Laboratories that run assays in microplates need a small bench vortex mixer that swirls the liquid alike in every well. The user loads a plate from above with one hand, sets speed and time on digital readouts and walks away. The same bench also has single tubes to mix. For those, the mixer should start when a hand-held tube is pressed on it and stop when the tube is lifted. Changing between plates and tubes must need no tools.

The mixer stands among other instruments, must not creep along the bench, and is wiped with detergent or 70% ethanol. Liquid gets spilt on it.

The maker builds laboratory instruments. It can pay for single-cavity tools but not for automatic assembly, so everything goes together by hand.

| Subject | Target or limit |
|---|---|
| Volume | 3,000 a year |
| Bench space, without cord | at most 300 x 160 mm, 130 mm high |
| Mass | at most 4.5 kg |
| Plate | SBS footprint, 127.76 x 85.48 mm, up to 100 g filled |
| Tube | up to 20 mm across |
| Orbit | 3 to 4 mm across at every well |
| Speed with a plate | at least 400 to 2,200 rpm |
| Speed with a tube | at least 3,000 rpm |
| Run time | settable up to 48 hours |
| Push that starts a tube | at most 15 N; no start below 3 N |
| Push to load a plate | at most 25 N |
| Hand leaning on the plate's short edge | 100 N without damage |
| Spill on top | 20 ml, none to reach live parts |
| Supply | 120 V through an IEC 60320 C14 inlet |
| Room | 4 to 40 °C |

The designer's answer:

**1. What the swing asks**

I choose an orbit of 3.5 mm, so the throw is 1.75 mm. At 2,200 rpm (230 rad/s) the acceleration is 230² x 0.00175 = 93 m/s². A 100 g plate then pulls with 9.3 N. The whole moving head, about 300 g with that plate, pulls with 28 N. These forces turn with the crank, so any play in their path will rattle.

**2. The same orbit at every well**

The simplest drive is one eccentric pin, with a link to stop the plate turning. A 40 mm link would rock the plate by 1.75/40 = 0.044 rad. A corner well 62 mm out would move another 2.7 mm each way, far outside the limit.

I therefore link the carrier to the motor plate with three idler cranks of the same throw, about 36 mm from the motor's axis. The carrier then circles without turning. Four cranks are more than the motion needs, so the idlers' upper pins have 0.12 mm of play to take up unequal throws. That lets a corner well shift by about 0.06/36 x 62 = 0.10 mm each way, which is acceptable. All seven bearings are 696 (6 x 15 x 5 mm).

**3. One counterweight for two heads**

The steel half disc has a radius of 25.5 mm and is 5 mm thick: 2/3 x 25.5³ x 5 x 0.00785 = 434 g mm, which balances about 248 g. With a full 100 g plate some 55 g stays unbalanced, or 5 N at 2,200 rpm. Matching the full plate instead would leave about 12 N with the lighter tube head at 3,000 rpm. I choose a value between the two, and cast the tube head in zinc so that it weighs about 100 g.

**4. Starting when a tube is pressed down**

A switch in the head would need wires that flex 3,000 times a minute. I let the whole drive sink by 1.5 mm instead, onto a switch that stands still.

Guide pins need play, and the turning load would rattle them. Four flat stainless leaves, two above and two below, have none. Each is 0.4 x 20 mm with 63 mm free.

- Together they give 4 x 12EI/L³ = 3.9 N/mm. At 0.8 mm thick they would give eight times that, and a 15 N push would move the drive only 0.3 mm.
- Bending stress at full travel is 3Etd/L² = 3 x 190,000 x 0.4 x 1.5/63² = 86 MPa, low for hard 301 strip.
- A coil spring of 0.85 N/mm, compressed by 14 mm, lifts with 12 N against a drive of about 7 N. The head starts to sink at 5 N and switches near 1 mm, at about 11 N.

**5. Heads that come off by hand**

A central screw needs many turns and can shake loose. I use a 30 mm square foot that drops through a square opening and turns 45° under four lips. Its corners reach 20 mm from the centre; the sides of the opening are at 15.3 mm. A rubber damper in the foot's stem presses on the neck and holds the corners up against the lips. Four sprung detents keep the foot from turning back.

**6. Holding any plate by its skirt**

Rigid walls alone would leave over 0.6 mm of rattle. Four firm foam bumpers push the plate against the front and right walls. Only their low noses and the start of the ramp above are squeezed, by up to about 1 mm, so the height of the plate's flange hardly matters. At 0.35 MPa each bumper gives about 5.6 N. Two act in each direction: 11 N against the 9.3 N needed.

**7. Spills at an opening that moves**

A bellows would flex on every turn, 180,000 times an hour at 3,000 rpm. I hang a silicone umbrella on the neck instead. Its skirt overlaps a 4.5 mm upstand by 2 mm and clears it by about 1.4 mm as it circles. A collar keeps deck spills out. What falls inside leaves by a 10 mm gutter over the rear wall, beside the inlet and not above it.

**8. A heavy base and a light cover**

The lower housing is zinc with 3.2 mm walls, over a 5 mm steel plate of about 1.1 kg. At 3.8 kg (37 N), the 5 N shake needs a friction of only 0.14 at the tacky polyurethane feet. But tray and plate swing some 40 mm above the counterweight, which rocks the feet; until that couple is worked out, freedom from creep isn't shown.

The cover is flame-rated PC-ABS, because it encloses mains parts. It has no vents, because of spills. All 30 W through about 0.1 m² of skin, at 10 W/m²K, is a rise of 30 K.

The panel slopes at 35° and carries two four-digit displays, four keys under a film, and a rocker for touch, standby and on.

**Making, at 3,000 a year**

- *Lower housing, cup head:* zinc die casting. Draft on the tall faces; one slide for the inlet, two for the cup head's foot.
- *Upper housing, tray, mount:* injection moulding. Even walls; slides only at the tray's foot.
- *Motor plate, carrier:* laser-cut aluminium, with all bearing seats machined in one set-up so that the crank centres agree.
- *Eccentric, idlers, neck:* turned; the offset pins in a second chucking.
- *Leaves, clamps:* pierced and blanked, flat.
- *Feet, boot:* pressed rubber, without undercuts.
- *Cup:* elastomer moulded over the cup head.
- *Bumpers:* cut from two bevelled strips, so each keeps one section.
- *Bought:* motor, bearings, inlet, rocker, switches, displays, screws and clips.

**Assembly**

1. Fit inlet, earth screw, power board and return spring in the lower housing.
2. Lay in the lower leaves with their front blocks, then the rear blocks.
3. On the bench, build the drive: idlers, motor, eccentric, counterweight, carrier, wave washers, clips.
4. Lower the drive, draw it down with the stop screw and clamp the upper leaves. Set the touch screw to a 0.5 mm gap.
5. Fit control board, filters, overlay and rocker to the cover. Plug in, close, and screw from below.
6. Add bottom plate and feet.
7. Fit neck with boot, then mount with its plate, then tray.

**Check against the brief**

- *Volume:* single-cavity tools suit 3,000 a year; the time for hand assembly is to be tested.
- *Bench space:* met, not counting the head that is off; 267 x 137 mm over the inlet's flange, 114 mm high, 118 mm with a standard plate in and 121 mm with the tube head.
- *Mass:* met; about 3.8 kg.
- *Plate:* the fit is met, with a nest of 86.15 x 128.4 mm. The sideways hold is calculated for 100 g at 2,200 rpm and a plate of nominal size; undersized plates, lifting of the skirt and ageing of the foam are to be tested.
- *Tube:* met; the cup is 21 mm across where its side wall begins.
- *Orbit:* met; about 3.3 to 3.7 mm at the corner wells.
- *Speeds:* designed for 300 to 2,500 rpm, and 3,500 rpm with a tube, from a 4,000 rpm motor. To be tested with the control software.
- *Run time:* 48 hours is 2,880 minutes, which four digits show. Timekeeping is to be tested.
- *Starting push:* about 11 N, and nothing moves below 5 N; met by calculation.
- *Loading push:* estimated at 19 N; to be tested. With the rocker at touch it would also start the drive, so plates must be loaded with it at standby.
- *Leaning hand:* to be tested. The tray floor averages 100 x 42/(89 x 3²/6) = 31 MPa, which glass-filled nylon bears, but the mount's lips and the bonded bearings are unproven.
- *Spill:* to be tested. This is a splash guard, not a tight seal, and the gutter empties behind the mixer. The collar holds only about 7 ml below the upstand's rim, so the gutter's flow must be worked out for 20 ml at once.
- *Supply:* the inlet is met; the power board's circuit is to be tested at 120 V.
- *Room:* to be tested at 40 °C and full power. The rise of 30 K makes that 70 °C at the skin and more inside, so the parts' ratings must be checked first.
- *Wiping:* open; ethanol can craze stressed PC-ABS and polycarbonate, so cover and filters must be tried with it as assembled.

I accept three weaknesses. Balance is a compromise between heads. A full 100 g plate may run at 2,200 rpm at most, and heavier ones must run slower. The control can't weigh a plate, so the user must be told this: at 2,500 rpm 100 g pulls with 12 N against the bumpers' 11 N. The head stops anywhere on its circle, so a plate can rest 1.75 mm off centre.

design.py (build123d, millimetres) builds the pieces and their assembly, and ends with product, the parts list, where each made piece names the folder of its shop programs. Its other words: bodies: what moves as one, the first standing still; joins: how the copies of a body hold; joints: a tree, each at 0 in the pose drawn; after: joints that move first; holds_by: the pair that keeps a setting, or hand, or load; stops: copies that meet at the end of a range; loops: pins that close a linkage; followers: pushed along until they touch; springs: their two ends; order: each copy with the way it comes from, and how far; show: about six seconds of the product at work; comes_out: pulls right out; along: threaded on before the wire is fixed; beside: lies by the product; limbs: a latch, tab or flap that bends as part of its piece; yearly: how many are made in a year; spec: the ratings, loads, sizes and flows of such a product; turn: leaves its place by turning; harnesses: wires and cables with their ends, holds and runs, cut to length. Part 1 of 2:

FILE: design.py
"""Digital microplate vortex mixer: a brushless motor swings a twist-lock tray round a 3.5 mm orbit."""
import math
from functools import cache

from build123d import *


# Housing: both halves lean in from a seam that curves down to the front
LENGTH, WIDTH, HEIGHT, BOW, REAR_R, FRONT_R = 266, 137, 114, 7, 11, 16
FOOT_H, BOTTOM_T, SEAM_Z, DECK_Z = 8, 5, 60, 90
SEAM_R, DECK_R, RAMP, UPPER_LEAN, LOWER_LEAN = 238, 150, 37, 6, -7
WALL, CAST_WALL, SEAM_GAP, LIP_T, LIP_H = 2.5, 3.2, 0.5, 1.3, 2.6
BASE_Z = FOOT_H + BOTTOM_T
FLOOR_Z = BASE_Z + CAST_WALL
COLLAR, COLLAR_R, COLLAR_Z = 58, 15, 96.5
WELL_Z, WELL_HOLE, UPSTAND_T, UPSTAND_H = 82.5, 34.5, 1.5, 4.5
DRAIN_X, DRAIN_W, DRAIN_FALL = -8, 10, 1.5  # a gutter leads spills from the collar over the rear wall, away from the inlet
FEET = [(x, y) for y in (-84, 93.5) for x in (-36.5, 36.5)]
FOOT_D, FOOT_SEAT_Z = 33, 4.5
FOOT_SLEEVE = (11, 8, 5.3, FOOT_H - FOOT_SEAT_Z)  # flange, shank, bore, length
CASE_X, CASE_FRONT, CASE_REAR, ACCESS_D, CASE_SEAT_Z = 50, -111, 115, 10, 19
COLUMNS = [(x, y, top) for y, top in ((CASE_FRONT, 32), (CASE_REAR, 68)) for x in (-CASE_X, CASE_X)]  # heights
LABEL, LABEL_T, LABEL_Y = (74, 50), 0.15, 51

# Panel: x across and y up the slope, from the middle of the overlay
SLOPE = 35
PANEL = Location((0, -81.5, 70.5), (SLOPE, 0, 0))
RIM, RECESS, OVERLAY_T = 3.5, 0.4, 0.28
WINDOW, WINDOWS = (29, 12.5), [(x, 22.5) for x in (-19, 19)]
KEYS, KEY_D, KEY_H = [(x, y) for x in (-20.5, 20.5) for y in (7, -7.5)], 10, 0.5
ROCKER_Y, BEZEL, PADDLE = -30, (30, 17), (19, 10)
ROCKER_DEPTH, ROCKER_PIVOT, ROCKER_TIP = 13, -1, 12
PANEL_T, FILTER, FILTER_T, ROCKER_HOLE = 3, (33, 17), 1, (27.2, 13.2)
KEY_HOLE, KEY_HOLE_Y = (16, 27), -1.5  # one opening under each pair of keys lets the film give
DISPLAY, KEY_SWITCH_H, KEY_GAP, KEY_TRAVEL = (30, 14, 7.2), 9.5, 0.15, 0.3
OPENINGS = [*[(at, DISPLAY[0] + 0.8, DISPLAY[1] + 0.8, RECESS + FILTER_T) for at in WINDOWS],  # place, width, height, depth of the mouth
            *[((x, KEY_HOLE_Y), *KEY_HOLE, RECESS) for x, y in KEYS[::2]], ((0, ROCKER_Y), *ROCKER_HOLE, RECESS)]

# Inside the rocker switch: a sprung plunger in the paddle's stem rides over the two crests of the contact blade
TERMINAL, TERMINAL_PITCH, CONTACT_GAP, CHAMBER_Z = (0.8, 4.8), 8, 0.6, -12
PADDLE_HEEL, TRUNNION_D, TRUNNION_SPAN, ROCKER_STEM = 1, 1.6, 11.8, (4.6, 7)
BLADE, BLADE_T, BLADE_Z, CREST_X, NOTCH_RISE, CREST_FALL = (18, 4.8), 0.4, -10.5, 0.8, 35, 15
PLUNGER_D, PLUNGER_L, PLUNGER_R = 3, 5, 0.8  # its length to the centre of its round tip
CLICK_WIRE, CLICK_FREE, CLICK_FITTED, CLICK_RATE = 0.4, 9.5, 7, 1.85  # the plunger's spring, of 8 active coils
CREST_H = CREST_X * math.tan(math.radians(NOTCH_RISE))
PLUNGER_TOP = BLADE_Z + PLUNGER_R / math.cos(math.radians(NOTCH_RISE)) + PLUNGER_L
ROCKER_SEAT = PANEL * Pos(0, ROCKER_Y, OVERLAY_T - RECESS)

# Boards, inlet and earth
BOARD_T = 1.6
CONTROL, CONTROL_Y, CONTROL_HOLES = (84, 60), 13, [(x, y) for y in (-11, 38) for x in (-37, 37)]
CONTROL_TOP, PANEL_PILOT = KEY_H - RECESS - KEY_GAP - KEY_SWITCH_H, (1.7, 7)
POWER, POWER_Y, POWER_Z = (104, 76), -37, 22
POWER_HOLES = [(x, y) for y in (-70, -4) for x in (-47, 47)] + [(-16, -4)]
TOUCH_AT, TOUCH_BODY, TOUCH_OFFSET, TOUCH_SWITCH_H, TOUCH_GAP = (0, -5), (19.8, 6.4, 9.5), 2.4, 11, 0.5
INLET_X, INLET_Z, INLET_HOLE, INLET_WALL = 25, 38, (27.5, 31.5), 2.7
CATCH_ROOM = 0.3  # behind the catches of inlet and rocker, for powder coat, adhesive and the scatter of the wall
INLET = Location((INLET_X, LENGTH / 2 + (SEAM_Z - INLET_Z) * math.tan(math.radians(LOWER_LEAN)), INLET_Z), (LOWER_LEAN - 90, 0, 0)) * Pos(0, 0, INLET_WALL - CAST_WALL)
INLET_DEPTH, INLET_TABS = 20, {"L": (7, 6), "N": (-7, 6), "PE": (0, -8)}
EARTH_AT, EARTH_Z, EARTH_WASHER_T, EARTH_RING_T = (-22, 106), 25, 0.5, 0.8
TIE_MOUNTS = [(29.5, 64), (29.5, 32), (-29.5, 30), (-18, -86)]

# Drive: x and y from the motor's axis
AXIS_Y, THROW, SINK = 53, 1.75, 1.5
PLATE_T, PLATE_Z, CARRIER_Z = 6, 48, 70
IDLERS = [(-26, 25), (26, 25), (0, -36)]
BORE, RACE, RACE_W, SHOULDER_D, SHOULDER_HOLE = 6, 15, 5, 8.5, 13  # bearing 696
BOND, FLOAT, WAVE_T = 0.02, 0.12, 1  # play of a bonded or slip-fitted ring; that of the idlers' upper pins, which takes up unequal throws
CLIP_D, CLIP_T, CLIP_GROOVE, PIN_END = 4, 0.7, 0.75, 2  # DIN 6799
MOTOR_W, MOTOR_L, PILOT_D, SHAFT_D, SHAFT_L, SHAFT_FLAT = 42, 26, 22, 5, 13, 2  # NEMA 17
MOTOR_HOLES, MOTOR_THREAD = [(x, y) for x in (-15.5, 15.5) for y in (-15.5, 15.5)], 4.5
ECCENTRIC_D, ECCENTRIC_Z, HUB_D, HUB_L, SHAFT_BORE_L, SET_SCREW_Z = 23, 51, 13, 4, 10.5, 58.5
WEIGHT_R, WEIGHT_T, WEIGHT_Z, WEIGHT_HOLES = 25.5, 5, 63.5, [(-6.5, -5.5), (6.5, -5.5)]
WEB_D, WEB_Z = 13, (55, 68)
NECK_D, NECK_BORE, NECK_HOLES = 27, (10, 2), [(x, y) for x in (-7.5, 7.5) for y in (-7.5, 7.5)]
SPIGOT_L, BOSS_D, BOSS_TOP_D, BEAD_D, BEAD_T = 0.7, 12, 7, 26, 1.4  # the neck's two spigots, and the step in which the boot is clamped
BOOT_BORE, BOOT_T, SKIRT_D, SKIRT_H, BEAD_SQUEEZE = 24.6, 1, 44, 5.5, 0.3  # the boot is stretched into that step
PLATE_TOP, NECK_Z = PLATE_Z + PLATE_T, CARRIER_Z + PLATE_T

# Suspension: four flat leaves in parallel let the drive sink, but neither tip nor shift; a coil spring lifts it to its stop
LEAF_T, LEAF_X, LEAF_FRONT, LEAF_REAR = 0.4, 48, -45, 28
BLOCK, BLOCK_H, BLOCK_HOLES, BLOCK_THREAD, CLAMP_T = (20, 10), 23, [(-5.5, 0), (5.5, 0)], 9, 2
STOP_Y, STOP_D, STOP_HOLE, BUFFER_T = 42, 5, 6.5, 2.5
SPRING_WIRE, SPRING_D, SPRING_COILS, SPRING_FREE, SPRING_Z = 1, 12, 9, 45, 17
BLOCK_Z, POST_Z, SPRING_L = PLATE_Z - BLOCK_H, PLATE_Z - SINK, PLATE_Z - SPRING_Z
SEAT_Z = BLOCK_Z - LEAF_T
FRONT_BLOCKS, REAR_BLOCKS = ([(x, AXIS_Y + y) for x in (-LEAF_X, LEAF_X)] for y in (LEAF_FRONT, LEAF_REAR))
FRONT_SCREWS, REAR_SCREWS = ([(x + dx, y) for x, y in blocks for dx, _ in BLOCK_HOLES] for blocks in (FRONT_BLOCKS, REAR_BLOCKS))

# Twist lock: a square foot turns under four lips
LOCK, SQUARE, NOSE_R, TIP_R, PLAY, STEM_BORE = 45, 30, 3, 20, 0.3, 24
MOUNT, MOUNT_Z, MOUNT_H, LIP_Z, MOUNT_PLATE_T = 44, 93.5, 6.6, 3, 3
MOUNT_HOLES = [(18.6, 8), (-8, 18.6), (-18.6, -8), (8, -18.6)]
SQUARE_T, DAMPER_T, DAMPER_SQUEEZE = 2.5, 4, 0.7
FINGER_Y, FINGER_Z, NUB_R, NUB_AT = -13.8, (0.3, 6), 1.4, (20.5, -2.65)
NECK_TOP = MOUNT_Z - MOUNT_PLATE_T

# Tray: SBS nest for a plate of 127.76 x 85.48
NEST, TRAY_H, TRAY_WALL, TRAY_FLOOR = (86.15, 128.4), 13.5, 3.4, 3
CORNER, SLIT, RELIEF, SCALLOP, SCALLOP_Z = 12, 1.2, 1.3, 50, 4.5
BUMPER, BUMPER_T, BUMPER_RAMP = (7, 10, 1.3), (3, 1.5), 2.8  # width, height and height of the nose; thickness at the nose and at the top
LOW_BUMPER = (5.5, 6, 2)  # in the front left corner
POCKET = (NEST[0] / 2 + RELIEF, NEST[1] / 2 + RELIEF)
BUMPERS = [Location((x, POCKET[1], TRAY_FLOOR), (90, 0, 0)) for x in (-36, 36)] + [Location((-POCKET[0], y, TRAY_FLOOR), (90, 90, 0)) for y in (58, -58.7)]
TRAY_Z = HEIGHT - TRAY_H
STEM_L = TRAY_Z - MOUNT_Z - LIP_Z
FLANGE, FLANGE_T, CUP_D, CUP_H, CUP_AT = (55, 50), 5, 28.5, 15, (104, 62)
CUP_KEYS, FLANGE_DRAFT = 17, 0.5  # circle of four holes that key the rubber; rise of the flange's underside

PAN_HEADS = {2.2: (4.2, 1.8), 3: (5.6, 2.4), 3.5: (6.7, 2.6), 4: (8, 3.1), 5: (9.5, 3.7)}  # across and high
UP, DOWN = (Align.CENTER, Align.CENTER, Align.MIN), (Align.CENTER, Align.CENTER, Align.MAX)


def tan(degrees):
    return math.tan(math.radians(degrees))


def boss(d, length, slope=1, mode=Mode.ADD):
    """A drafted round that is d across at z = 0 and widens toward z = length."""
    ends = (d / 2, d / 2 + abs(length) * tan(slope))
    Cone(*(ends if length > 0 else ends[::-1]), abs(length), align=UP if length > 0 else DOWN, mode=mode)


def plan(z, lean, inset):
    """The outline at height z of walls that lean away from the seam."""
    def step(y):
        return inset + tan(lean) * (z - SEAM_Z + SEAM_R - math.sqrt(SEAM_R**2 - y**2))
    nose, corner = -LENGTH / 2, BOW - LENGTH / 2
    side, rear, x, y = WIDTH / 2 - step(0), LENGTH / 2 - step(0), WIDTH / 2 - step(corner), corner + step(corner)
    with BuildSketch() as outline:
        with BuildLine():
            Polyline((-side, 0), (-side, rear), (side, rear), (side, 0))
            for s in (1, -1):
                TangentArc((s * side, 0), (s * x, y), tangent=(0, -1))
            ThreePointArc((-x, y), (0, nose + step(nose)), (x, y))
        make_face()
        fillet(outline.vertices().group_by(Axis.Y)[-1], max(REAR_R - step(0), 2))
        fillet(outline.vertices().group_by(Axis.Y)[0], FRONT_R - step(corner + BOW))
    return outline.sketch


@cache
def walls(lean, inset, start, end):
    with BuildPart() as body:
        with BuildSketch(Plane.XY.offset(start)):
            add(plan(start, lean, inset))
        extrude(amount=end - start)
        draft(body.faces() - body.faces().filter_by(Plane.XY), Plane.XY.offset(start), lean)
    return body.part


@cache
def under(z, radius):
    """All that lies under a level that bends down to the front: the seam or the deck."""
    with BuildPart() as body:
        with BuildSketch(Plane.YZ):
            with BuildLine():
                bend = JernArc((0, z), (-1, 0), radius, RAMP)
                ramp = PolarLine(bend @ 1, LENGTH / 2, direction=bend % 1)
                Polyline(ramp @ 1, ((ramp @ 1).X, -HEIGHT), (LENGTH, -HEIGHT), (LENGTH, z), (0, z))
            make_face()
        extrude(amount=WIDTH, both=True)
    return body.part


def under_seam(rise=0):
    return under(SEAM_Z + rise, SEAM_R)


def panel_outline(grow=0):
    with BuildSketch() as outline:
        with BuildLine():
            sides = Polyline((-49.5, -44.5), (-45, 49.5), (45, 49.5), (49.5, -44.5))
            ThreePointArc(sides @ 1, (0, -49), sides @ 0)
        make_face()
        fillet(outline.vertices().group_by(Axis.Y)[0], 9)
        fillet(outline.vertices().group_by(Axis.Y)[-1], 6)
        if grow:
            offset(amount=grow)
    return outline.sketch


@cache
def hood(inset):
    """The solid form of the upper housing with its panel seat, inset from the skin."""
    with BuildPart() as body:
        add(walls(UPPER_LEAN, inset, 5, DECK_Z + 5))
        add(under(DECK_Z - inset, DECK_R - inset), mode=Mode.INTERSECT)
        deck = Shell([face for face in body.faces() if face.normal_at().Z > 0.7])
        fillet([edge for edge in deck.edges() if abs(edge.center().X) > 1 or abs(edge.center().Y) > 120], 4 - inset)
        with BuildSketch(PANEL * Pos(0, 0, -inset * PANEL_T / WALL)):
            add(panel_outline(RIM - 0.6 * inset))
        with BuildSketch(PANEL * Pos(0, -6.5 - 0.3 * inset, -20 - inset)):
            add(panel_outline(16 - 0.65 * inset))
        loft(ruled=True)
        if not inset:
            fillet(body.edges(Select.NEW), 5)
            fillet(body.faces().filter_by(Plane(PANEL)).sort_by(SortBy.AREA)[-1].edges(), 1.5)
    return body.part


@cache
def tub(inset):
    """The solid form of the lower housing, inset from the skin."""
    with BuildPart() as body:
        add(walls(LOWER_LEAN, inset, BASE_Z + inset, SEAM_Z + 10))
        fillet(body.faces().sort_by(Axis.Z)[0].edges(), 3 - inset / 2)
    return body.part


def drain(wall=0):
    """The room in the gutter, or with its wall its body"""
    start = Location((DRAIN_X, AXIS_Y + COLLAR / 2 - WALL - 1.5, WELL_Z - 0.2 - wall), (-DRAIN_FALL, 0, 0))
    with BuildPart() as room:
        with BuildSketch(start):
            Rectangle(DRAIN_W + 2 * wall, 60, align=(Align.CENTER, Align.MIN))
        extrude(amount=20, taper=-3)
        fillet(room.faces().sort_by(Axis.Z)[0].edges().sort_by(Axis.X)[::3], 1 + wall)
    return room.part


def well():
    """The inside of the collar; an upstand rises round the opening for the neck."""
    with BuildPart() as room:
        with BuildSketch(Pos(0, AXIS_Y, COLLAR_Z)):
            RectangleRounded(COLLAR - 2 * WALL, COLLAR - 2 * WALL, COLLAR_R - WALL)
        extrude(amount=WELL_Z - COLLAR_Z, taper=1)
        with Locations((0, AXIS_Y, WELL_Z + UPSTAND_H)):
            boss(WELL_HOLE + 2 * UPSTAND_T, -UPSTAND_H, mode=Mode.SUBTRACT)
        with Locations((0, AXIS_Y, WELL_Z - WALL)):
            boss(WELL_HOLE, WALL + UPSTAND_H, 0.6)
    return room.part


def recesses():
    """Seats for the overlay and the two filters, bevelled to leave the mould."""
    with BuildPart() as room:
        for depth, grow in ((RECESS, 0.1), (-0.2, 0.6)):
            with BuildSketch(PANEL * Pos(0, 0, -depth)):
                add(panel_outline(grow))
        loft(ruled=True)
        with BuildSketch(PANEL * Pos(0, 0, -RECESS - FILTER_T)):
            with Locations(WINDOWS):
                RectangleRounded(FILTER[0] + 0.3, FILTER[1] + 0.3, 1)
        extrude(amount=FILTER_T + 0.1, taper=-40)
    return room.part


def board_pillars():
    """Upright, so that they leave the mould; their ends lie in the plane of the control board"""
    with BuildPart() as pillars:
        for x, y in CONTROL_HOLES:
            with BuildSketch(Pos((PANEL * Pos(x, y, CONTROL_TOP)).position + (0, -1.8, -6))):
                SlotOverall(10, 4.6, rotation=90)
        extrude(amount=20, taper=-0.5)
        split(bisect_by=Plane(PANEL * Pos(0, 0, CONTROL_TOP)))
    return pillars.part


@cache
def make_upper_housing(drilled=True):
    with BuildPart() as bosses:
        for x, y, z in COLUMNS:
            with Locations((x, y, z)):
                boss(8.5, DECK_Z - z, 0.6)
        add(board_pillars())
        add(drain(WALL))
        add(hood(WALL / 2), mode=Mode.INTERSECT)
    with BuildPart() as housing:
        add(hood(0))
        with BuildSketch(Pos(0, AXIS_Y, DECK_Z)):
            RectangleRounded(COLLAR + 0.6, COLLAR + 0.6, COLLAR_R)
        extrude(amount=COLLAR_Z - DECK_Z, taper=2)
        fillet(housing.edges(Select.LAST).group_by(Axis.Z)[0], 1.5)
        add(hood(WALL), mode=Mode.SUBTRACT)
        add(under_seam(SEAM_GAP), mode=Mode.SUBTRACT)
        add(walls(UPPER_LEAN, LIP_T, 5, DECK_Z) & under_seam(LIP_H), mode=Mode.SUBTRACT)
        with BuildSketch(Pos(0, AXIS_Y, DECK_Z - 1)):
            RectangleRounded(COLLAR, COLLAR, COLLAR_R)
        extrude(amount=WELL_Z - WALL - DECK_Z + 1, taper=1)
        add(bosses.part)
        add(well(), mode=Mode.SUBTRACT)
        fillet(housing.edges().filter_by_position(Axis.Z, COLLAR_Z - 0.01, COLLAR_Z + 0.01).filter_by_position(Axis.Y, 0, LENGTH), 0.8)
        add([drain(), recesses()], mode=Mode.SUBTRACT)
        with BuildSketch(PANEL):
            for at, wide, high, _ in OPENINGS:
                with Locations(at):
                    Rectangle(wide, high)
        extrude(amount=-PANEL_T - 0.5, mode=Mode.SUBTRACT)
        for (x, y, z), depth in zip(COLUMNS, (14.5, 14.5, 20, 20)):  # pilot holes
            with Locations((x, y, z)):
                boss(2.9, depth, -0.5, mode=Mode.SUBTRACT)
        if drilled:
            with Locations(PANEL * Pos(0, 0, CONTROL_TOP)), Locations(CONTROL_HOLES):
                Cylinder(PANEL_PILOT[0] / 2, PANEL_PILOT[1], align=UP, mode=Mode.SUBTRACT)
    return housing.part


def inlet_opening():
    """Snap-in opening for an IEC 60320 C14 inlet, in a seat that thins the wall to what its catches take"""
    with BuildPart() as room:
        with BuildSketch(Plane.XZ.shift_origin((INLET_X, 0, INLET_Z + 0.2)).offset(8 - LENGTH / 2)):
            RectangleRounded(INLET_HOLE[0] + 0.1, INLET_HOLE[1] + 0.3, 1)
        extrude(amount=-50, taper=-1)
        with BuildSketch(INLET):
            RectangleRounded(INLET_HOLE[0] + 4, INLET_HOLE[1] + 4.5, 2.5)
        extrude(amount=45, taper=LOWER_LEAN - 2)
    return room.part


# Tapped holes of the lower housing: place, top of the boss, thread, its depth, boss across
TAPPED = [*[(x, y, 26, 5, 26 - BASE_Z, 10.5) for x, y in FEET],
          *[(x, y, SEAT_Z, 4, SEAT_Z - BASE_Z, 7) for x, y in REAR_SCREWS], (0, AXIS_Y + STOP_Y, POST_Z, 4, 9.5, 8.5),
          *[(x, y, POWER_Z, 3, POWER_Z - BASE_Z, 7) for x, y in POWER_HOLES],
          (*EARTH_AT, EARTH_Z, 4, EARTH_Z - BASE_Z, 9.5)]
CORE_Z, TAP_DRILL = 34, {3: 2.5, 4: 3.3, 5: 4.2}  # the spring's post is cored from below up to CORE_Z


@cache
def make_lower_housing(tapped=True):
    with BuildPart() as housing:
        add(tub(0) & under_seam())
        add((walls(UPPER_LEAN, LIP_T + 0.3, 5, DECK_Z) & under_seam(LIP_H - 0.1)) - under_seam(-1))  # tongue
        add(tub(CAST_WALL), mode=Mode.SUBTRACT)
        for x, y, z in COLUMNS:
            with Locations((x, y, z)):
                boss(13 - 2 * (z - BASE_Z) * tan(1), BASE_Z + 1 - z)
                boss(4.2 + 2 * (z - CASE_SEAT_Z) * tan(1), CASE_SEAT_Z - z, -1, mode=Mode.SUBTRACT)
            with Locations((x, y, CASE_SEAT_Z)):
                boss(8, BASE_Z - CASE_SEAT_Z, 2.5, mode=Mode.SUBTRACT)
        for x, y, z, thread, depth, across in TAPPED:
            with Locations((x, y, z)):
                boss(across, BASE_Z + 1 - z, 0.7)
        with BuildSketch(Plane.XY.offset(SEAT_Z)), Locations(REAR_BLOCKS):  # seats of the leaves, cored between their screws
            RectangleRounded(BLOCK[0] - 2, BLOCK[1], 1)
        extrude(amount=FLOOR_Z - 1 - SEAT_Z, taper=-1)
        with Locations([(x, y, SEAT_Z) for x, y in REAR_BLOCKS]):
            boss(3.6, FLOOR_Z + 1 - SEAT_Z, -1.5, mode=Mode.SUBTRACT)
        with BuildSketch(Plane.XY.offset(SEAT_Z - CLAMP_T - PAN_HEADS[4][1] - SINK)), Locations(FRONT_BLOCKS):  # the lower leaf screws land on these
            SlotCenterToCenter(2 * BLOCK_HOLES[1][0], 6)
        extrude(amount=-3, taper=-5)
        with Locations((0, AXIS_Y + STOP_Y, 0)):
            with Locations((0, 0, SPRING_Z)):
                boss(SPRING_D + 1, BASE_Z + 1 - SPRING_Z, 5)
            with Locations((0, 0, CORE_Z)):
                boss(3.4, BASE_Z - CORE_Z, 1.5, mode=Mode.SUBTRACT)
        floor = housing.faces().filter_by(Plane.XY).filter_by_position(Axis.Z, FLOOR_Z - 0.1, FLOOR_Z + 0.1).sort_by(SortBy.AREA)[-1]
        fillet([edge for root in floor.inner_wires() for edge in root.edges()], 0.6)
        add(inlet_opening(), mode=Mode.SUBTRACT)
        for x, y, z, thread, depth, across in TAPPED if tapped else []:
            with Locations((x, y, z)):
                Cylinder(thread / 2, depth, align=DOWN, mode=Mode.SUBTRACT)
                if depth < z - BASE_Z:
                    Cylinder(TAP_DRILL[thread] / 2, z - CORE_Z, align=DOWN, mode=Mode.SUBTRACT)
    return housing.part


def make_bottom_plate():
    with BuildPart() as plate:
        with BuildSketch():
            add(plan(BASE_Z, LOWER_LEAN, 4))
            with Locations(FEET):
                Circle(2.75, mode=Mode.SUBTRACT)
            with Locations([(x, y) for x, y, z in COLUMNS]):
                Circle(ACCESS_D / 2, mode=Mode.SUBTRACT)
        extrude(amount=BOTTOM_T)
    return plate.part


def make_foot():
    with BuildPart() as foot:
        Cone(FOOT_D / 2 - 0.5, FOOT_D / 2, FOOT_H, align=UP)
        fillet(foot.edges().sort_by(Axis.Z)[0], 1)
        Cylinder(FOOT_SLEEVE[0] / 2 + 0.5, FOOT_SEAT_Z + 0.7, align=UP, mode=Mode.SUBTRACT)
        Cylinder(FOOT_SLEEVE[1] / 2 - 0.15, FOOT_H, align=UP, mode=Mode.SUBTRACT)
    return foot.part


def make_foot_sleeve():
    """Carries the screw's load past the rubber"""
    flange, shank, bore, length = FOOT_SLEEVE
    with BuildPart() as sleeve:
        Cylinder(flange / 2, 1, align=UP)
        Cylinder(shank / 2, length, align=UP)
        Hole(bore / 2)
    return sleeve.part


def make_label():
    with BuildPart() as label:
        with BuildSketch():
            RectangleRounded(*LABEL, 3)
        extrude(amount=LABEL_T)
    return label.part


def embossed(lift, depth):
    """A sheet with the four key pads raised on it; its face is at z = lift."""
    with BuildPart() as sheet:
        with BuildSketch(Plane.XY.offset(lift)):
            add(panel_outline())
        extrude(amount=-depth)
        with Locations((0, 0, lift)), Locations(KEYS):
            Cone(KEY_D / 2 + KEY_H, KEY_D / 2, KEY_H, align=UP)
    return sheet.part


def make_overlay():
    with BuildPart() as overlay:
        add(embossed(OVERLAY_T, OVERLAY_T))
        add(embossed(0, 1), mode=Mode.SUBTRACT)
        with BuildSketch():
            with Locations(WINDOWS):
                RectangleRounded(*WINDOW, 1.2)
            with Locations((0, ROCKER_Y)):
                RectangleRounded(ROCKER_HOLE[0] + 0.4, ROCKER_HOLE[1] + 0.4, 1.2)
        extrude(amount=OVERLAY_T, mode=Mode.SUBTRACT)
    return overlay.part


def make_filter():
    with BuildPart() as pane:
        with BuildSketch():
            RectangleRounded(*FILTER, 1)
        extrude(amount=FILTER_T)
    return pane.part


def board(size, y, holes, d):
    with BuildPart() as bare:
        with BuildSketch():
            with Locations((0, y)):
                Rectangle(*size)
            with Locations(holes):
                Circle(d / 2, mode=Mode.SUBTRACT)
        extrude(amount=BOARD_T)
    return bare.part


def make_control_board():
    return board(CONTROL, CONTROL_Y, CONTROL_HOLES, 2.7)


def make_power_board():
    return board(POWER, POWER_Y, POWER_HOLES, 3.2)


def motor_plate_outline():
    (x, y), edge, ear = IDLERS[1], RACE / 2 + 3, LEAF_FRONT + BLOCK[1] / 2
    with BuildSketch() as outline:
        for half, front, rear in ((x + edge, ear - 1, y + edge), (LEAF_X + BLOCK[0] / 2, ear - 14, ear), (8, TOUCH_AT[1] - AXIS_Y - 6, STOP_Y + 7.5)):
            with Locations((0, front)):
                Rectangle(2 * half, rear - front, align=(Align.CENTER, Align.MIN))
        fillet(outline.vertices().filter_by_position(Axis.Y, y, LENGTH), 5)
        fillet(outline.vertices().filter_by_position(Axis.Y, -LENGTH, ear + 0.1), 1.5)
    return outline.sketch


EAR_HOLES = [(x, y - AXIS_Y) for x, y in FRONT_SCREWS]


def make_motor_plate():
    """The bearings go in from above, so that a push on the head bears on the shoulders."""
    with BuildPart() as plate:
        extrude(motor_plate_outline(), PLATE_T)
        for places, d in (([(0, 0)], PILOT_D + 0.1), (MOTOR_HOLES, 3.4), (EAR_HOLES, 4.5), ([(0, STOP_Y)], STOP_HOLE), ([(TOUCH_AT[0], TOUCH_AT[1] - AXIS_Y)], 3)):
            with Locations(places):
                Hole(d / 2)
        with Locations((0, 0, PLATE_T)), Locations(IDLERS):
            CounterBoreHole(SHOULDER_HOLE / 2, (RACE + BOND) / 2, RACE_W)
    return plate.part


def strip(length, thickness, radius):
    """A strip as wide as the blocks, with the holes of one block at each end."""
    with BuildPart() as piece:
        with BuildSketch():
            RectangleRounded(BLOCK[0], length + BLOCK[1], radius)
            with Locations([(0, y) for y in {-length / 2, length / 2}]), Locations(BLOCK_HOLES):
                Circle(2.25, mode=Mode.SUBTRACT)
        extrude(amount=thickness)
    return piece.part


def make_leaf():
    return strip(LEAF_REAR - LEAF_FRONT, LEAF_T, 2)


def make_clamp():
    return strip(0, CLAMP_T, 1)


def make_front_block():
    """Tapped at both ends; with the motor plate it is as high as a rear block."""
    with BuildPart() as block:
        Box(*BLOCK, BLOCK_H, align=UP)
        with Locations(BLOCK_HOLES):
            Hole(TAP_DRILL[4] / 2)
            with Locations((0, 0, 0), (0, 0, BLOCK_H - BLOCK_THREAD)):
                Cylinder(2, BLOCK_THREAD, align=UP, mode=Mode.SUBTRACT)
    return block.part


def make_rear_block():
    with BuildPart() as block:
        Box(*BLOCK, BLOCK_H + PLATE_T, align=UP)
        with Locations(BLOCK_HOLES):
            Hole(2.25)
    return block.part


def carrier_outline():
    with BuildSketch() as outline:
        Polygon(*IDLERS[::-1], align=None)
        offset(amount=RACE / 2 + 3)
    return outline.sketch


def make_carrier():
    """The bearings go in from below; with its three clips off, it lifts from the pins."""
    with BuildPart() as carrier:
        extrude(carrier_outline(), PLATE_T)
        with Locations((0, 0), *IDLERS):
            Hole(SHOULDER_HOLE / 2)
            Cylinder((RACE + BOND) / 2, RACE_W, align=UP, mode=Mode.SUBTRACT)
        with Locations(NECK_HOLES):
            Hole(1.5)
    return carrier.part


def pin_profile(shoulder, length, play, clip=True):
    """Radius and height of a crank pin from its web: shoulder, bearing seat and, if clipped, a groove."""
    r, seat = (BORE - play) / 2, shoulder + length
    groove = [(r, seat), (CLIP_D / 2, seat), (CLIP_D / 2, seat + CLIP_GROOVE), (r, seat + CLIP_GROOVE)] if clip else []
    end = seat + PIN_END * clip
    return [(SHOULDER_D / 2, 0), (SHOULDER_D / 2, shoulder), (r, shoulder), *groove, (r, end - 0.3), (r - 0.3, end)]


DRIVE_PIN = pin_profile(CARRIER_Z - WEIGHT_Z - 0.5, RACE_W + 0.5, BOND, clip=False)  # free along its axis, so that the motor takes no thrust
LOWER_PIN, UPPER_PIN = pin_profile(WEB_Z[0] - PLATE_TOP, RACE_W, BOND), pin_profile(CARRIER_Z - WEB_Z[1], RACE_W + WAVE_T, FLOAT)


def crank_pin(profile):
    with BuildPart() as pin:
        with BuildSketch(Plane.XZ):
            Polygon((0, 0), *profile, (0, profile[-1][1]), align=None)
        revolve()
    return pin.part


def make_eccentric():
    high = WEIGHT_Z - ECCENTRIC_Z
    with BuildPart() as eccentric:
        Cylinder(HUB_D / 2, HUB_L, align=UP)
        with Locations((0, 0, HUB_L)):
            Cylinder(ECCENTRIC_D / 2, high - HUB_L, align=UP)
        with Locations((0, THROW, high)):
            add(crank_pin(DRIVE_PIN))
        Cylinder(SHAFT_D / 2 + 0.01, SHAFT_BORE_L, align=UP, mode=Mode.SUBTRACT)
        with Locations(Location((0, 0, SET_SCREW_Z - ECCENTRIC_Z), (-90, 0, 0))):
            Cylinder(2, ECCENTRIC_D, align=UP, mode=Mode.SUBTRACT)
        with Locations(WEIGHT_HOLES):
            Cylinder(1.5, high, align=UP, mode=Mode.SUBTRACT)
    return eccentric.part


def weight_outline():
    with BuildSketch() as outline:
        Circle(WEIGHT_R)
        split(bisect_by=Plane.XZ)
        with Locations((0, THROW)):
            Circle(SHOULDER_D / 2 + 0.5, mode=Mode.SUBTRACT)
        fillet(outline.vertices().filter_by_position(Axis.Y, -0.01, 0.01), 1)
    return outline.sketch


def make_counterweight():
    with BuildPart() as weight:
        extrude(weight_outline(), WEIGHT_T)
        with Locations((0, 0, WEIGHT_T)), Locations(WEIGHT_HOLES):
            CounterSinkHole(1.7, 3.45, counter_sink_angle=90)
    return weight.part


def make_idler_crank():
    with BuildPart() as crank:
        Cylinder(WEB_D / 2, WEB_Z[1] - WEB_Z[0], align=UP)
        add(crank_pin(LOWER_PIN), rotation=(180, 0, 0))
        with Locations((0, THROW, WEB_Z[1] - WEB_Z[0])):
            add(crank_pin(UPPER_PIN))
    return crank.part


def ring(outside, inside, high):
    with BuildPart() as tube:
        Cylinder(outside / 2, high, align=UP)
        Hole(inside / 2)
    return tube.part


def neck_profile():
    """Radius and height from the tip of the boss on which the damper presses down to the spigot that enters the carrier."""
    top, tip, pilot, spigot = NECK_TOP - NECK_Z, TRAY_Z - DAMPER_T + DAMPER_SQUEEZE - NECK_Z, (BOSS_D - 0.06) / 2, (SHOULDER_HOLE - 0.06) / 2
    return [(BOSS_TOP_D / 2, tip), (pilot, top + MOUNT_PLATE_T), (pilot, top), (BEAD_D / 2, top), (BEAD_D / 2, top - BEAD_T), (NECK_D / 2, top - BEAD_T),
            (NECK_D / 2, 0), (spigot, 0), (spigot, -SPIGOT_L)]


def make_neck():
    profile = neck_profile()
    with BuildPart() as neck:
        with BuildSketch(Plane.XZ):
            Polygon((0, profile[0][1]), *profile, (0, -SPIGOT_L), align=None)
        revolve()
        with Locations((0, 0, -SPIGOT_L)):
            Cylinder(NECK_BORE[0] / 2, NECK_BORE[1], align=UP, mode=Mode.SUBTRACT)
        with Locations(NECK_HOLES):
            Hole(1.7)
    return neck.part


def make_boot():
    """An umbrella that orbits with the neck and touches nothing else: its skirt hangs round the upstand and drips into the drained collar"""
    bore, bead, skirt, roof = BOOT_BORE / 2, NECK_D / 2 + 1, SKIRT_D / 2, -BEAD_SQUEEZE
    with BuildPart() as boot:
        with BuildSketch(Plane.XZ) as section:
            Polygon((bore, BEAD_SQUEEZE), (bore, -BEAD_T), (skirt - 0.2, roof - BOOT_T), (skirt, -SKIRT_H), (skirt + BOOT_T, -SKIRT_H),
                    (skirt + BOOT_T - 0.2, roof), (bead + 0.5, roof), (bead, BEAD_SQUEEZE), align=None)
            fillet(section.vertices().sort_by(Axis.X)[-2], 0.8)
        revolve()
    return boot.part


def make_spring():
    return ring(SPRING_D, SPRING_D - 2 * SPRING_WIRE, SPRING_L)


def lock_windows():
    """The room under each lip: a ramp draws the foot down, the detent stands in its outer side, and its slanted end is the stop."""
    inner, outer, flank = SQUARE / 2 + PLAY - 0.2, TIP_R + 0.4, SQUARE / math.sqrt(2) + 0.05
    with BuildPart() as window:
        with BuildSketch(Plane.XY.offset(LIP_Z)):
            Polygon((inner, flank - inner), (inner, FINGER_Y), (outer, FINGER_Y), (outer, flank - outer), align=None)
            with Locations(NUB_AT):
                Circle(NUB_R, mode=Mode.SUBTRACT)
        extrude(amount=-LIP_Z, taper=-0.6)
        with BuildSketch(Plane.XZ):
            Polygon((inner, LIP_Z), (inner + 2, LIP_Z), (inner, LIP_Z + 1.2), align=None)
        extrude(amount=-FINGER_Y)
        with Locations((TIP_R - 1.2, FINGER_Y)):  # keeps the finger off the mount plate
            Box(5, -FINGER_Y, FINGER_Z[0], align=Align.MIN)
    with BuildPart() as room, PolarLocations(0, 4):
        add(window.part)
    return room.part


def mount_outline():
    with BuildSketch() as outline:
        Rectangle(MOUNT, MOUNT)
        chamfer(outline.vertices(), 5.5)
        fillet(outline.vertices(), 2)
    return outline.sketch


def mount_cores():
    """Pilot holes and the hollows in the corners, all open downward."""
    with BuildPart() as cores:
        with BuildSketch():
            with Locations(MOUNT_HOLES):
                Circle(1)
            with PolarLocations(0, 4), Locations((MOUNT / 2 - 3.4, 13), (MOUNT / 2 - 4.7, MOUNT / 2 - 4.7)):
                Circle(1.4)
        extrude(amount=MOUNT_H - 1, taper=0.5)
    return cores.part


def make_mount():
    """A frame that stands on the mount plate all round; spills leave it through the slits of the four detent fingers."""
    with BuildPart() as mount:
        extrude(mount_outline(), MOUNT_H, taper=0.6)
        with BuildSketch():
            RectangleRounded(SQUARE + 2 * PLAY, SQUARE + 2 * PLAY, 1)
        extrude(amount=MOUNT_H, taper=-0.6, mode=Mode.SUBTRACT)
        add([lock_windows(), mount_cores()], mode=Mode.SUBTRACT)
        for z, x, y, wide in ((LIP_Z, TIP_R - 1.2, FINGER_Y, 1.6), (FINGER_Z[1], TIP_R, FINGER_Y, 3), (FINGER_Z[0], TIP_R, -1.1, 3)):  # beside, over and at the tip of each finger
            with BuildSketch(Plane.XY.offset(z)), PolarLocations(0, 4), Locations((x, y)):
                Rectangle(wide, -y, align=Align.MIN)
            extrude(amount=MOUNT_H, taper=-0.6, mode=Mode.SUBTRACT)
    return mount.part


def make_mount_plate():
    """Takes the neck's screws, so that they clamp metal only, and carries the mount's rim"""
    with BuildPart() as plate:
        extrude(mount_outline(), MOUNT_PLATE_T)
        Hole(BOSS_D / 2)
        with Locations((0, 0, MOUNT_PLATE_T)), Locations(NECK_HOLES):
            CounterSinkHole(1.7, 3.45, counter_sink_angle=90)
        with Locations([Location((x, y, 0), (180, 0, 0)) for x, y in MOUNT_HOLES]):
            CounterSinkHole(1.35, 2.45, counter_sink_angle=90)
    return plate.part


def lock_foot():
    """Stem and square foot of a head, hanging from z = 0 as they stand when locked; its round corners ride over the detents"""
    with BuildPart() as foot:
        with Locations((0, 0, -STEM_L)):
            boss(SQUARE - 0.2, STEM_L, 0.6)
        with BuildSketch(Plane.XY.offset(-STEM_L)):
            RectangleRounded(SQUARE, SQUARE, NOSE_R, rotation=LOCK)
        extrude(amount=-SQUARE_T)
        boss(STEM_BORE, -STEM_L - SQUARE_T, 2.3, mode=Mode.SUBTRACT)
    return foot.part


def make_tray():
    x, y = NEST[0] / 2 + TRAY_WALL, NEST[1] / 2 + TRAY_WALL
    with BuildPart() as tray:
        with BuildSketch():
            with Locations((x - TRAY_WALL / 2, 0), (TRAY_WALL / 2 - x, 0)):
                RectangleRounded(TRAY_WALL, 2 * (y - CORNER - 1), 1.3)
            with Locations((0, y - TRAY_WALL / 2), (0, TRAY_WALL / 2 - y)):
                RectangleRounded(2 * (x - CORNER), TRAY_WALL, 1.3)
        extrude(amount=TRAY_H + 1, taper=0.6)
        with BuildSketch(Plane.YZ) as scallop:
            half = [(2 * y, TRAY_H + 2), (2 * y, TRAY_H), (SCALLOP / 2, TRAY_H)]
            Polygon(*half, (0, SCALLOP_Z - 5), *[(-a, b) for a, b in half[::-1]], align=None)
            fillet(scallop.vertices().sort_by(Axis.Y)[0], 34)
            fillet(scallop.vertices().group_by(Axis.Y)[-2].sort_by(Axis.X)[1:3], 8)
        extrude(amount=2 * x, both=True, mode=Mode.SUBTRACT)
        fillet([edge for edge in tray.edges(Select.LAST) if abs(edge.center().X) > x - 0.3 or not x - TRAY_WALL + 0.3 < abs(edge.center().X) < x], 1)
        with BuildSketch():  # the front corners stand free between slits, the rear ones join the walls
            RectangleRounded(2 * x - 0.6, 2 * y - 0.6, 5.5)
            RectangleRounded(2 * POCKET[0], 2 * POCKET[1], 3.7, mode=Mode.SUBTRACT)
            for half, gap in ((Align.MAX, SLIT), (Align.MIN, -2.5)):
                Rectangle(2 * (x - CORNER + gap), y, align=(Align.CENTER, half), mode=Mode.SUBTRACT)
                Rectangle(2 * x, y - CORNER - 1 + gap, align=(Align.CENTER, half), mode=Mode.SUBTRACT)
        extrude(amount=TRAY_H - 0.8, taper=0.6)
        with BuildSketch():
            RectangleRounded(2 * POCKET[0] + 0.4, 2 * POCKET[1] + 0.4, 3.9)
        extrude(amount=TRAY_FLOOR)
        with BuildSketch(Plane.XY.offset(TRAY_FLOOR)):  # seats of the bumpers, which reach into the ends of the walls
            for seat in BUMPERS[:2]:
                with Locations((seat.position.X, POCKET[1] - 1)):
                    Rectangle(BUMPER[0] + 0.4, 2)
            with Locations((1 - POCKET[0], BUMPERS[2].position.Y)):
                Rectangle(2, BUMPER[0] + 0.4)
        extrude(amount=TRAY_H, taper=-0.6, mode=Mode.SUBTRACT)
        with Locations((0, 0, TRAY_FLOOR)):
            Cone(2.5, 4.5, 1.2, align=DOWN, mode=Mode.SUBTRACT)
        with BuildSketch(Plane.XY.offset(TRAY_FLOOR)):  # arrows for locking and unlocking
            SlotArc(Edge.make_circle(20, start_angle=-10, end_angle=16), 1.2)
            Polygon((17.5, -3), (19, -7.5), (22, -3.8), align=None)
            with Locations((12, -1)):
                Rectangle(4.5, 3.5)
            with Locations((12, 1)):
                Circle(1.7)
            mirror(about=Plane.YZ)
        extrude(amount=-0.3, mode=Mode.SUBTRACT)
        add(lock_foot())
    return tray.part


def bumper_profile(size):
    (_, high, nose), (thick, thin) = size, BUMPER_T
    return [(0, 0), (high, 0), (high, thin), (nose + BUMPER_RAMP, thin), (nose, thick), (0, thick)]


def make_bumper(size=BUMPER):
    with BuildPart() as pad:
        with BuildSketch(Plane.YZ):
            Polygon(*bumper_profile(size), align=None)
        extrude(amount=size[0] / 2, both=True)
    return pad.part


def make_low_bumper():
    return make_bumper(LOW_BUMPER)


def make_damper():
    with BuildPart() as disc:
        Cylinder(STEM_BORE / 2 + 0.4, DAMPER_T, align=UP)
    return disc.part


def make_cup_head():
    with BuildPart() as head:
        with BuildSketch():
            RectangleRounded(*FLANGE, 18)
        extrude(amount=FLANGE_T, taper=2)
        fillet(head.edges().group_by(Axis.Z)[-1], 1.5)
        with BuildSketch(Plane.XZ):  # draft for the slides under the flange
            Polygon((SQUARE / 2, 0), (SQUARE, 0), (SQUARE, FLANGE_DRAFT), align=None)
        revolve(mode=Mode.SUBTRACT)
        add(lock_foot())
        with Locations((0, 0, FLANGE_T + 2)):  # a ring and four tapered holes key the rubber
            boss(CUP_D - 4.5, -2, 5)
            boss(CUP_D - 7.5, -2, -5, mode=Mode.SUBTRACT)
        with Locations((0, 0, FLANGE_T)), PolarLocations(CUP_KEYS / 2, 4, 45):
            boss(2.6, -FLANGE_T, 12, mode=Mode.SUBTRACT)
    return head.part


def make_cup():
    with BuildPart() as cup:
        with BuildSketch(Plane.XY.offset(FLANGE_T)) as outline:
            RegularPolygon(CUP_D / 2, 8, major_radius=False, rotation=22.5)
            fillet(outline.vertices(), 3)
        extrude(amount=CUP_H, taper=1.5)
        Cylinder(STEM_BORE / 2, FLANGE_T, align=UP)
        with BuildSketch(Plane.XZ):
            top = FLANGE_T + CUP_H
            Polygon((0, top), (0, FLANGE_T + 2.5), (4, FLANGE_T + 2.5), (10.5, FLANGE_T + 6), (11, top - 1), (12, top), align=None)
        revolve(mode=Mode.SUBTRACT)
        add(make_cup_head(), mode=Mode.SUBTRACT)
    return cup.part


# Bought parts


def pan_screw(d, length):
    across, high = PAN_HEADS[d]
    with BuildPart() as screw:
        Cylinder(across / 2, high, align=UP)
        fillet(screw.edges().sort_by(Axis.Z)[-1], 0.55 * high)
        Cylinder(d / 2, length, align=DOWN)
        with BuildSketch(Plane.XY.offset(high)):
            Rectangle(across / 2, d / 5)
            Rectangle(d / 5, across / 2)
        extrude(amount=-0.6 * high, mode=Mode.SUBTRACT)
    return screw.part


def socketed(profile, key):
    """A screw turned from a profile whose first point is on its top face, with a hexagon socket."""
    with BuildPart() as screw:
        with BuildSketch(Plane.XZ):
            Polygon((0, profile[0][1]), *profile, (0, profile[-1][1]), align=None)
        revolve()
        with BuildSketch(Plane.XY.offset(profile[0][1])):
            RegularPolygon(key / 2, 6, major_radius=False)
        extrude(amount=-0.7 * key, mode=Mode.SUBTRACT)
    return screw.part


def sunk_screw(length):
    return socketed([(3.36, 0), (1.5, -1.86), (1.5, -length)], 2)


def make_set_screw():
    return socketed([(2, 0), (2, -7.5), (1.5, -8)], 2)


def make_mount_screw():
    return socketed([(2.35, 0), (1.25, -1.1), (1.25, -8)], 1.5)

def make_stop_screw():
    """A shoulder screw; its shoulder stands on z = 0."""
    shoulder = SINK + PLATE_T + BUFFER_T
    return socketed([(4.5, shoulder + 4), (4.5, shoulder), (STOP_D / 2, shoulder), (STOP_D / 2, 0), (2, 0), (2, -8)], 2.5)


def make_nut():
    with BuildPart() as nut:
        with BuildSketch():
            RegularPolygon(2.75, 6, major_radius=False)
            Circle(1.5, mode=Mode.SUBTRACT)
        extrude(amount=2.4)
    return nut.part


def make_clip():
    with BuildPart() as clip:
        add(ring(9, CLIP_D, CLIP_T))
        with BuildSketch():
            Polygon((0, 1.7), (1.4, 1.7), (5, 3.5), (5, -3.5), (1.4, -1.7), (0, -1.7), align=None)
        extrude(amount=CLIP_T, mode=Mode.SUBTRACT)
    return clip.part


def make_motor():
    with BuildPart() as motor:
        Box(MOTOR_W, MOTOR_W, MOTOR_L, align=DOWN)
        chamfer(motor.edges().filter_by(Axis.Z), 4)
        Cylinder(PILOT_D / 2, 2, align=UP)
        with Locations((0, 0, 2)):
            Hole(SHAFT_D / 2 + 0.02, 22)
        with Locations(MOTOR_HOLES):
            Cylinder(1.5, MOTOR_THREAD, align=DOWN, mode=Mode.SUBTRACT)
    return motor.part


def make_motor_shaft():
    with BuildPart() as shaft:
        with Locations((0, 0, SHAFT_L)):
            Cylinder(SHAFT_D / 2, SHAFT_L + 20, align=DOWN)
        with Locations((0, SHAFT_FLAT, SHAFT_L)):
            Box(SHAFT_D, SHAFT_D, 8, align=(Align.CENTER, Align.MIN, Align.MAX), mode=Mode.SUBTRACT)
    return shaft.part


def barbs(width, grip, length):
    """The two catches of a snap-in unit, behind a panel that is grip thick."""
    with BuildPart() as pair:
        with BuildSketch(Plane.XZ):
            Polygon((width / 2 - 1, -grip), (width / 2 + 0.6, -grip), (width / 2 - 1, -grip - 6), align=None)
            mirror(about=Plane.YZ)
        extrude(amount=length / 2, both=True)
    return pair.part


def make_inlet():
    """IEC 60320 C14 with a fuse drawer"""
    with BuildPart() as inlet:
        with BuildSketch():
            RectangleRounded(INLET_HOLE[0] + 3, INLET_HOLE[1] + 3.5, 2)
        extrude(amount=2.5)
        with BuildSketch():
            RectangleRounded(INLET_HOLE[0] - 0.3, INLET_HOLE[1] - 0.3, 1.5)
        extrude(amount=-INLET_DEPTH)
        add(barbs(INLET_HOLE[0] + 0.2, INLET_WALL + CATCH_ROOM, 10))
        with BuildSketch(Pos(0, -5.5, 2.5)) as mouth:
            Rectangle(24.5, 16.5)
            chamfer(mouth.vertices().group_by(Axis.Y)[0], 4.5)
        extrude(amount=-17, mode=Mode.SUBTRACT)
        for x, y, long in ((-7, -3.5, 12), (7, -3.5, 12), (0, -7.5, 15)):
            with Locations((x, y, -14.5)):
                Box(2, 4, long, align=UP)
        with Locations((0, 10, 2.5)):  # fuse drawer
            Box(24, 9, 1, align=UP)
        with Locations((0, 0, -INLET_DEPTH)), Locations(*INLET_TABS.values()):
            Box(4.8, 0.8, 7, align=DOWN)
    return inlet.part


def make_rocker_switch():
    stop_z = ROCKER_PIVOT + Vector(PADDLE[0] / 2, 0, -PADDLE_HEEL).rotate(Axis.Y, ROCKER_TIP).Z
    with BuildPart() as switch:
        with BuildSketch():
            Rectangle(*BEZEL)
        with BuildSketch(Plane.XY.offset(2)):
            Rectangle(BEZEL[0] - 5.5, BEZEL[1] - 3)
        loft()
        with BuildSketch():
            RectangleRounded(ROCKER_HOLE[0] - 0.2, ROCKER_HOLE[1] - 0.2, 1)
        extrude(amount=-ROCKER_DEPTH)
        add(barbs(ROCKER_HOLE[0], PANEL_T - RECESS + OVERLAY_T + CATCH_ROOM, 6))
        with Locations((0, 0, 2)):  # the paddle's pocket, whose floor is its stop, and the blade's chamber
            Box(PADDLE[0] + 1.4, PADDLE[1] + 0.3, 2 - stop_z, align=DOWN, mode=Mode.SUBTRACT)
            Box(BLADE[0] + 0.3, BLADE[1] + 0.3, 2 - CHAMBER_Z, align=DOWN, mode=Mode.SUBTRACT)
        with Locations((0, 0, ROCKER_PIVOT)):
            Cylinder(TRUNNION_D / 2 + 0.03, TRUNNION_SPAN + 0.2, rotation=(90, 0, 0), mode=Mode.SUBTRACT)
        with Locations((0, 0, -ROCKER_DEPTH)), GridLocations(TERMINAL_PITCH, 0, 3, 1):
            Box(*TERMINAL, 6, align=DOWN)
        with BuildSketch(Plane.XZ):  # the middle terminal ends in two edges that carry the blade, the outer ones in contacts
            for s in (-1, 1):
                Polygon((s * CREST_X - 0.5, CHAMBER_Z), (s * CREST_X + 0.5, CHAMBER_Z), (s * CREST_X, BLADE_Z + CREST_H - BLADE_T), align=None)
                with Locations((s * TERMINAL_PITCH, CHAMBER_Z)):
                    Rectangle(TERMINAL[0], BLADE_Z - BLADE_T - CONTACT_GAP - CHAMBER_Z, align=(Align.CENTER, Align.MIN))
        extrude(amount=TERMINAL[1] / 2, both=True)
    return switch.part


def make_rocker():
    half = PADDLE[0] / 2
    with BuildPart() as paddle:
        with BuildSketch(Plane.XZ):
            with BuildLine():
                Polyline((half - 1.5, 6.5), (half, 2), (half, -PADDLE_HEEL), (-half, -PADDLE_HEEL), (-half, 2), (1.5 - half, 6.5))
                ThreePointArc((1.5 - half, 6.5), (0, 5.3), (half - 1.5, 6.5))
            make_face()
        extrude(amount=PADDLE[1] / 2, both=True)
        fillet(paddle.edges().filter_by_position(Axis.Z, 3, 9), 0.6)
        Cylinder(TRUNNION_D / 2, TRUNNION_SPAN, rotation=(90, 0, 0))  # trunnions, stem and the plunger's bore
        Cylinder(ROCKER_STEM[0] / 2, ROCKER_STEM[1], align=DOWN)
        with Locations((0, 0, PLUNGER_TOP + CLICK_FITTED - ROCKER_PIVOT)):
            Cylinder(PLUNGER_D / 2 + 0.05, CLICK_FITTED + PLUNGER_L, align=DOWN, mode=Mode.SUBTRACT)
    return paddle.part


def make_rocker_plunger():
    """Its spring bears on z = 0"""
    with BuildPart() as pin:
        Cylinder(PLUNGER_R, PLUNGER_L, align=DOWN)
        Cylinder(PLUNGER_D / 2, PLUNGER_L - PLUNGER_R, align=DOWN)
        with Locations((0, 0, -PLUNGER_L)):
            Sphere(PLUNGER_R)
    return pin.part


def make_rocker_spring():
    return ring(PLUNGER_D, PLUNGER_D - 2 * CLICK_WIRE, CLICK_FITTED)


def make_contact_blade():
    """The notch between its crests is standby; beyond a crest the plunger tips that end onto its contact"""
    half = [(CREST_X, CREST_H), (CREST_X + CREST_H / tan(CREST_FALL), 0), (BLADE[0] / 2, 0)]
    top = [*half[::-1], (0, 0), *[(-x, z) for x, z in half]]
    with BuildPart() as blade:
        with BuildSketch(Plane.XZ):
            Polygon(*top, *[(x, z - BLADE_T) for x, z in top[::-1]], align=None)
        extrude(amount=BLADE[1] / 2, both=True)
    return blade.part


def switch_body(size, plunger_d, aside=0):
    with BuildPart() as body:
        with Locations((aside, 0)):
            Box(*size, align=UP)
        with Locations((0, 0, size[2])):
            Hole(plunger_d / 2 + 0.03, 2.5)
    return body.part


def plunger(d, top, body_h):
    with BuildPart() as pin:
        with Locations((0, 0, top)):
            Cylinder(d / 2, top - body_h + 1.3, align=DOWN)
    return pin.part


def make_display():
    with BuildPart() as display:
        Box(*DISPLAY, align=UP)
    return display.part


def make_tie_mount():
    with BuildPart() as mount:
        Box(12.5, 12.5, 1, align=UP)
        Box(5, 8, 4, align=UP)
        with Locations((0, 0, 1)):
            Box(5, 4, 1.8, align=UP, mode=Mode.SUBTRACT)
    return mount.part


if __name__ == "__main__":
    drive, head, over = Pos(0, AXIS_Y), Pos(0, AXIS_Y + THROW), Rot(180, 0, 0)
    control = PANEL * Pos(0, 0, CONTROL_TOP)
    touch, spare = Pos(*TOUCH_AT, POWER_Z + BOARD_T), Pos(*CUP_AT, STEM_L + SQUARE_T)
    races = [drive * Pos(x, y, PLATE_TOP - RACE_W) for x, y in IDLERS] + [head * Pos(x, y, CARRIER_Z) for x, y in [*IDLERS, (0, 0)]]
    leaf, clamp, clamp_z = make_leaf(), make_clamp(), PLATE_TOP + LEAF_T
    foot, sleeve, pane, bumper, damper, idler = make_foot(), make_foot_sleeve(), make_filter(), make_bumper(), make_damper(), make_idler_crank()
    assembly = Compound(children=[
        make_lower_housing(),  # Lower housing-1
        make_upper_housing(),  # Upper housing-1
        Pos(0, 0, FOOT_H) * make_bottom_plate(),  # Bottom plate-1
        Pos(0, LABEL_Y, FOOT_H - LABEL_T) * make_label(),  # Label-1
        *[Pos(x, y) * foot for x, y in FEET],  # Foot
        *[Pos(x, y, FOOT_SEAT_Z) * sleeve for x, y in FEET],  # Foot sleeve
        *[Pos(x, y, FOOT_SEAT_Z) * over * pan_screw(5, 20) for x, y in FEET],  # Foot screw
        *[Pos(x, y, CASE_SEAT_Z) * over * pan_screw(3.5, 22) for x, y, z in COLUMNS[:2]],  # Front case screw
        *[Pos(x, y, CASE_SEAT_Z) * over * pan_screw(3.5, 60) for x, y, z in COLUMNS[2:]],  # Rear case screw
        INLET * make_inlet(),  # Mains inlet-1
        Pos(*EARTH_AT, EARTH_Z) * ring(8, 4.3, EARTH_WASHER_T),  # Earth washer-1
        Pos(*EARTH_AT, EARTH_Z + EARTH_WASHER_T + EARTH_RING_T) * pan_screw(4, 10),  # Earth screw-1
        *[Pos(x, y, FLOOR_Z) * make_tie_mount() for x, y in TIE_MOUNTS],  # Tie mount
        Pos(0, 0, POWER_Z) * make_power_board(),  # Power board-1
        *[Pos(x, y, POWER_Z + BOARD_T) * pan_screw(3, 8) for x, y in POWER_HOLES],  # Board screw
        touch * switch_body(TOUCH_BODY, 2.4, TOUCH_OFFSET),  # Touch switch-1
        touch * plunger(2.4, TOUCH_SWITCH_H, TOUCH_BODY[2]),  # Touch plunger-1
        PANEL * Pos(0, 0, -RECESS) * make_overlay(),  # Overlay-1
        *[PANEL * Pos(x, y, -RECESS - FILTER_T) * pane for x, y in WINDOWS],  # Filter
        control * Pos(0, 0, -BOARD_T) * make_control_board(),  # Control board-1
        *[control * Pos(x, y, -BOARD_T) * over * pan_screw(2.2, 8) for x, y in CONTROL_HOLES],  # Panel screw
        *[control * Pos(x, y) * make_display() for x, y in WINDOWS],  # LED display
        *[control * Pos(x, y) * switch_body((6, 6, 3.6), 3.4) for x, y in KEYS],  # Key switch
        *[control * Pos(x, y) * plunger(3.4, KEY_SWITCH_H, 3.6) for x, y in KEYS],  # Key plunger
        ROCKER_SEAT * make_rocker_switch(),  # Rocker switch-1
        ROCKER_SEAT * Pos(0, 0, ROCKER_PIVOT) * make_rocker(),  # Rocker-1
        ROCKER_SEAT * Pos(0, 0, PLUNGER_TOP) * make_rocker_spring(),  # Rocker spring-1
        ROCKER_SEAT * Pos(0, 0, PLUNGER_TOP) * make_rocker_plunger(),  # Rocker plunger-1
        ROCKER_SEAT * Pos(0, 0, BLADE_Z) * make_contact_blade(),  # Contact blade-1
        *[drive * Pos(x, (LEAF_FRONT + LEAF_REAR) / 2, z) * leaf for z in (SEAT_Z, PLATE_TOP) for x in (-LEAF_X, LEAF_X)],  # Leaf
        *[Pos(x, y, BLOCK_Z) * make_front_block() for x, y in FRONT_BLOCKS],  # Front block
        *[Pos(x, y, BLOCK_Z) * make_rear_block() for x, y in REAR_BLOCKS],  # Rear block
        *[Pos(x, y, z) * clamp for blocks, z in ((FRONT_BLOCKS, SEAT_Z - CLAMP_T), (FRONT_BLOCKS + REAR_BLOCKS, clamp_z)) for x, y in blocks],  # Clamp
        *[Pos(x, y, SEAT_Z - CLAMP_T) * over * pan_screw(4, 10) for x, y in FRONT_SCREWS],  # Lower leaf screw
        *[Pos(x, y, clamp_z + CLAMP_T) * pan_screw(4, 16) for x, y in FRONT_SCREWS],  # Upper leaf screw
        *[Pos(x, y, clamp_z + CLAMP_T) * pan_screw(4, 40) for x, y in REAR_SCREWS],  # Rear leaf screw
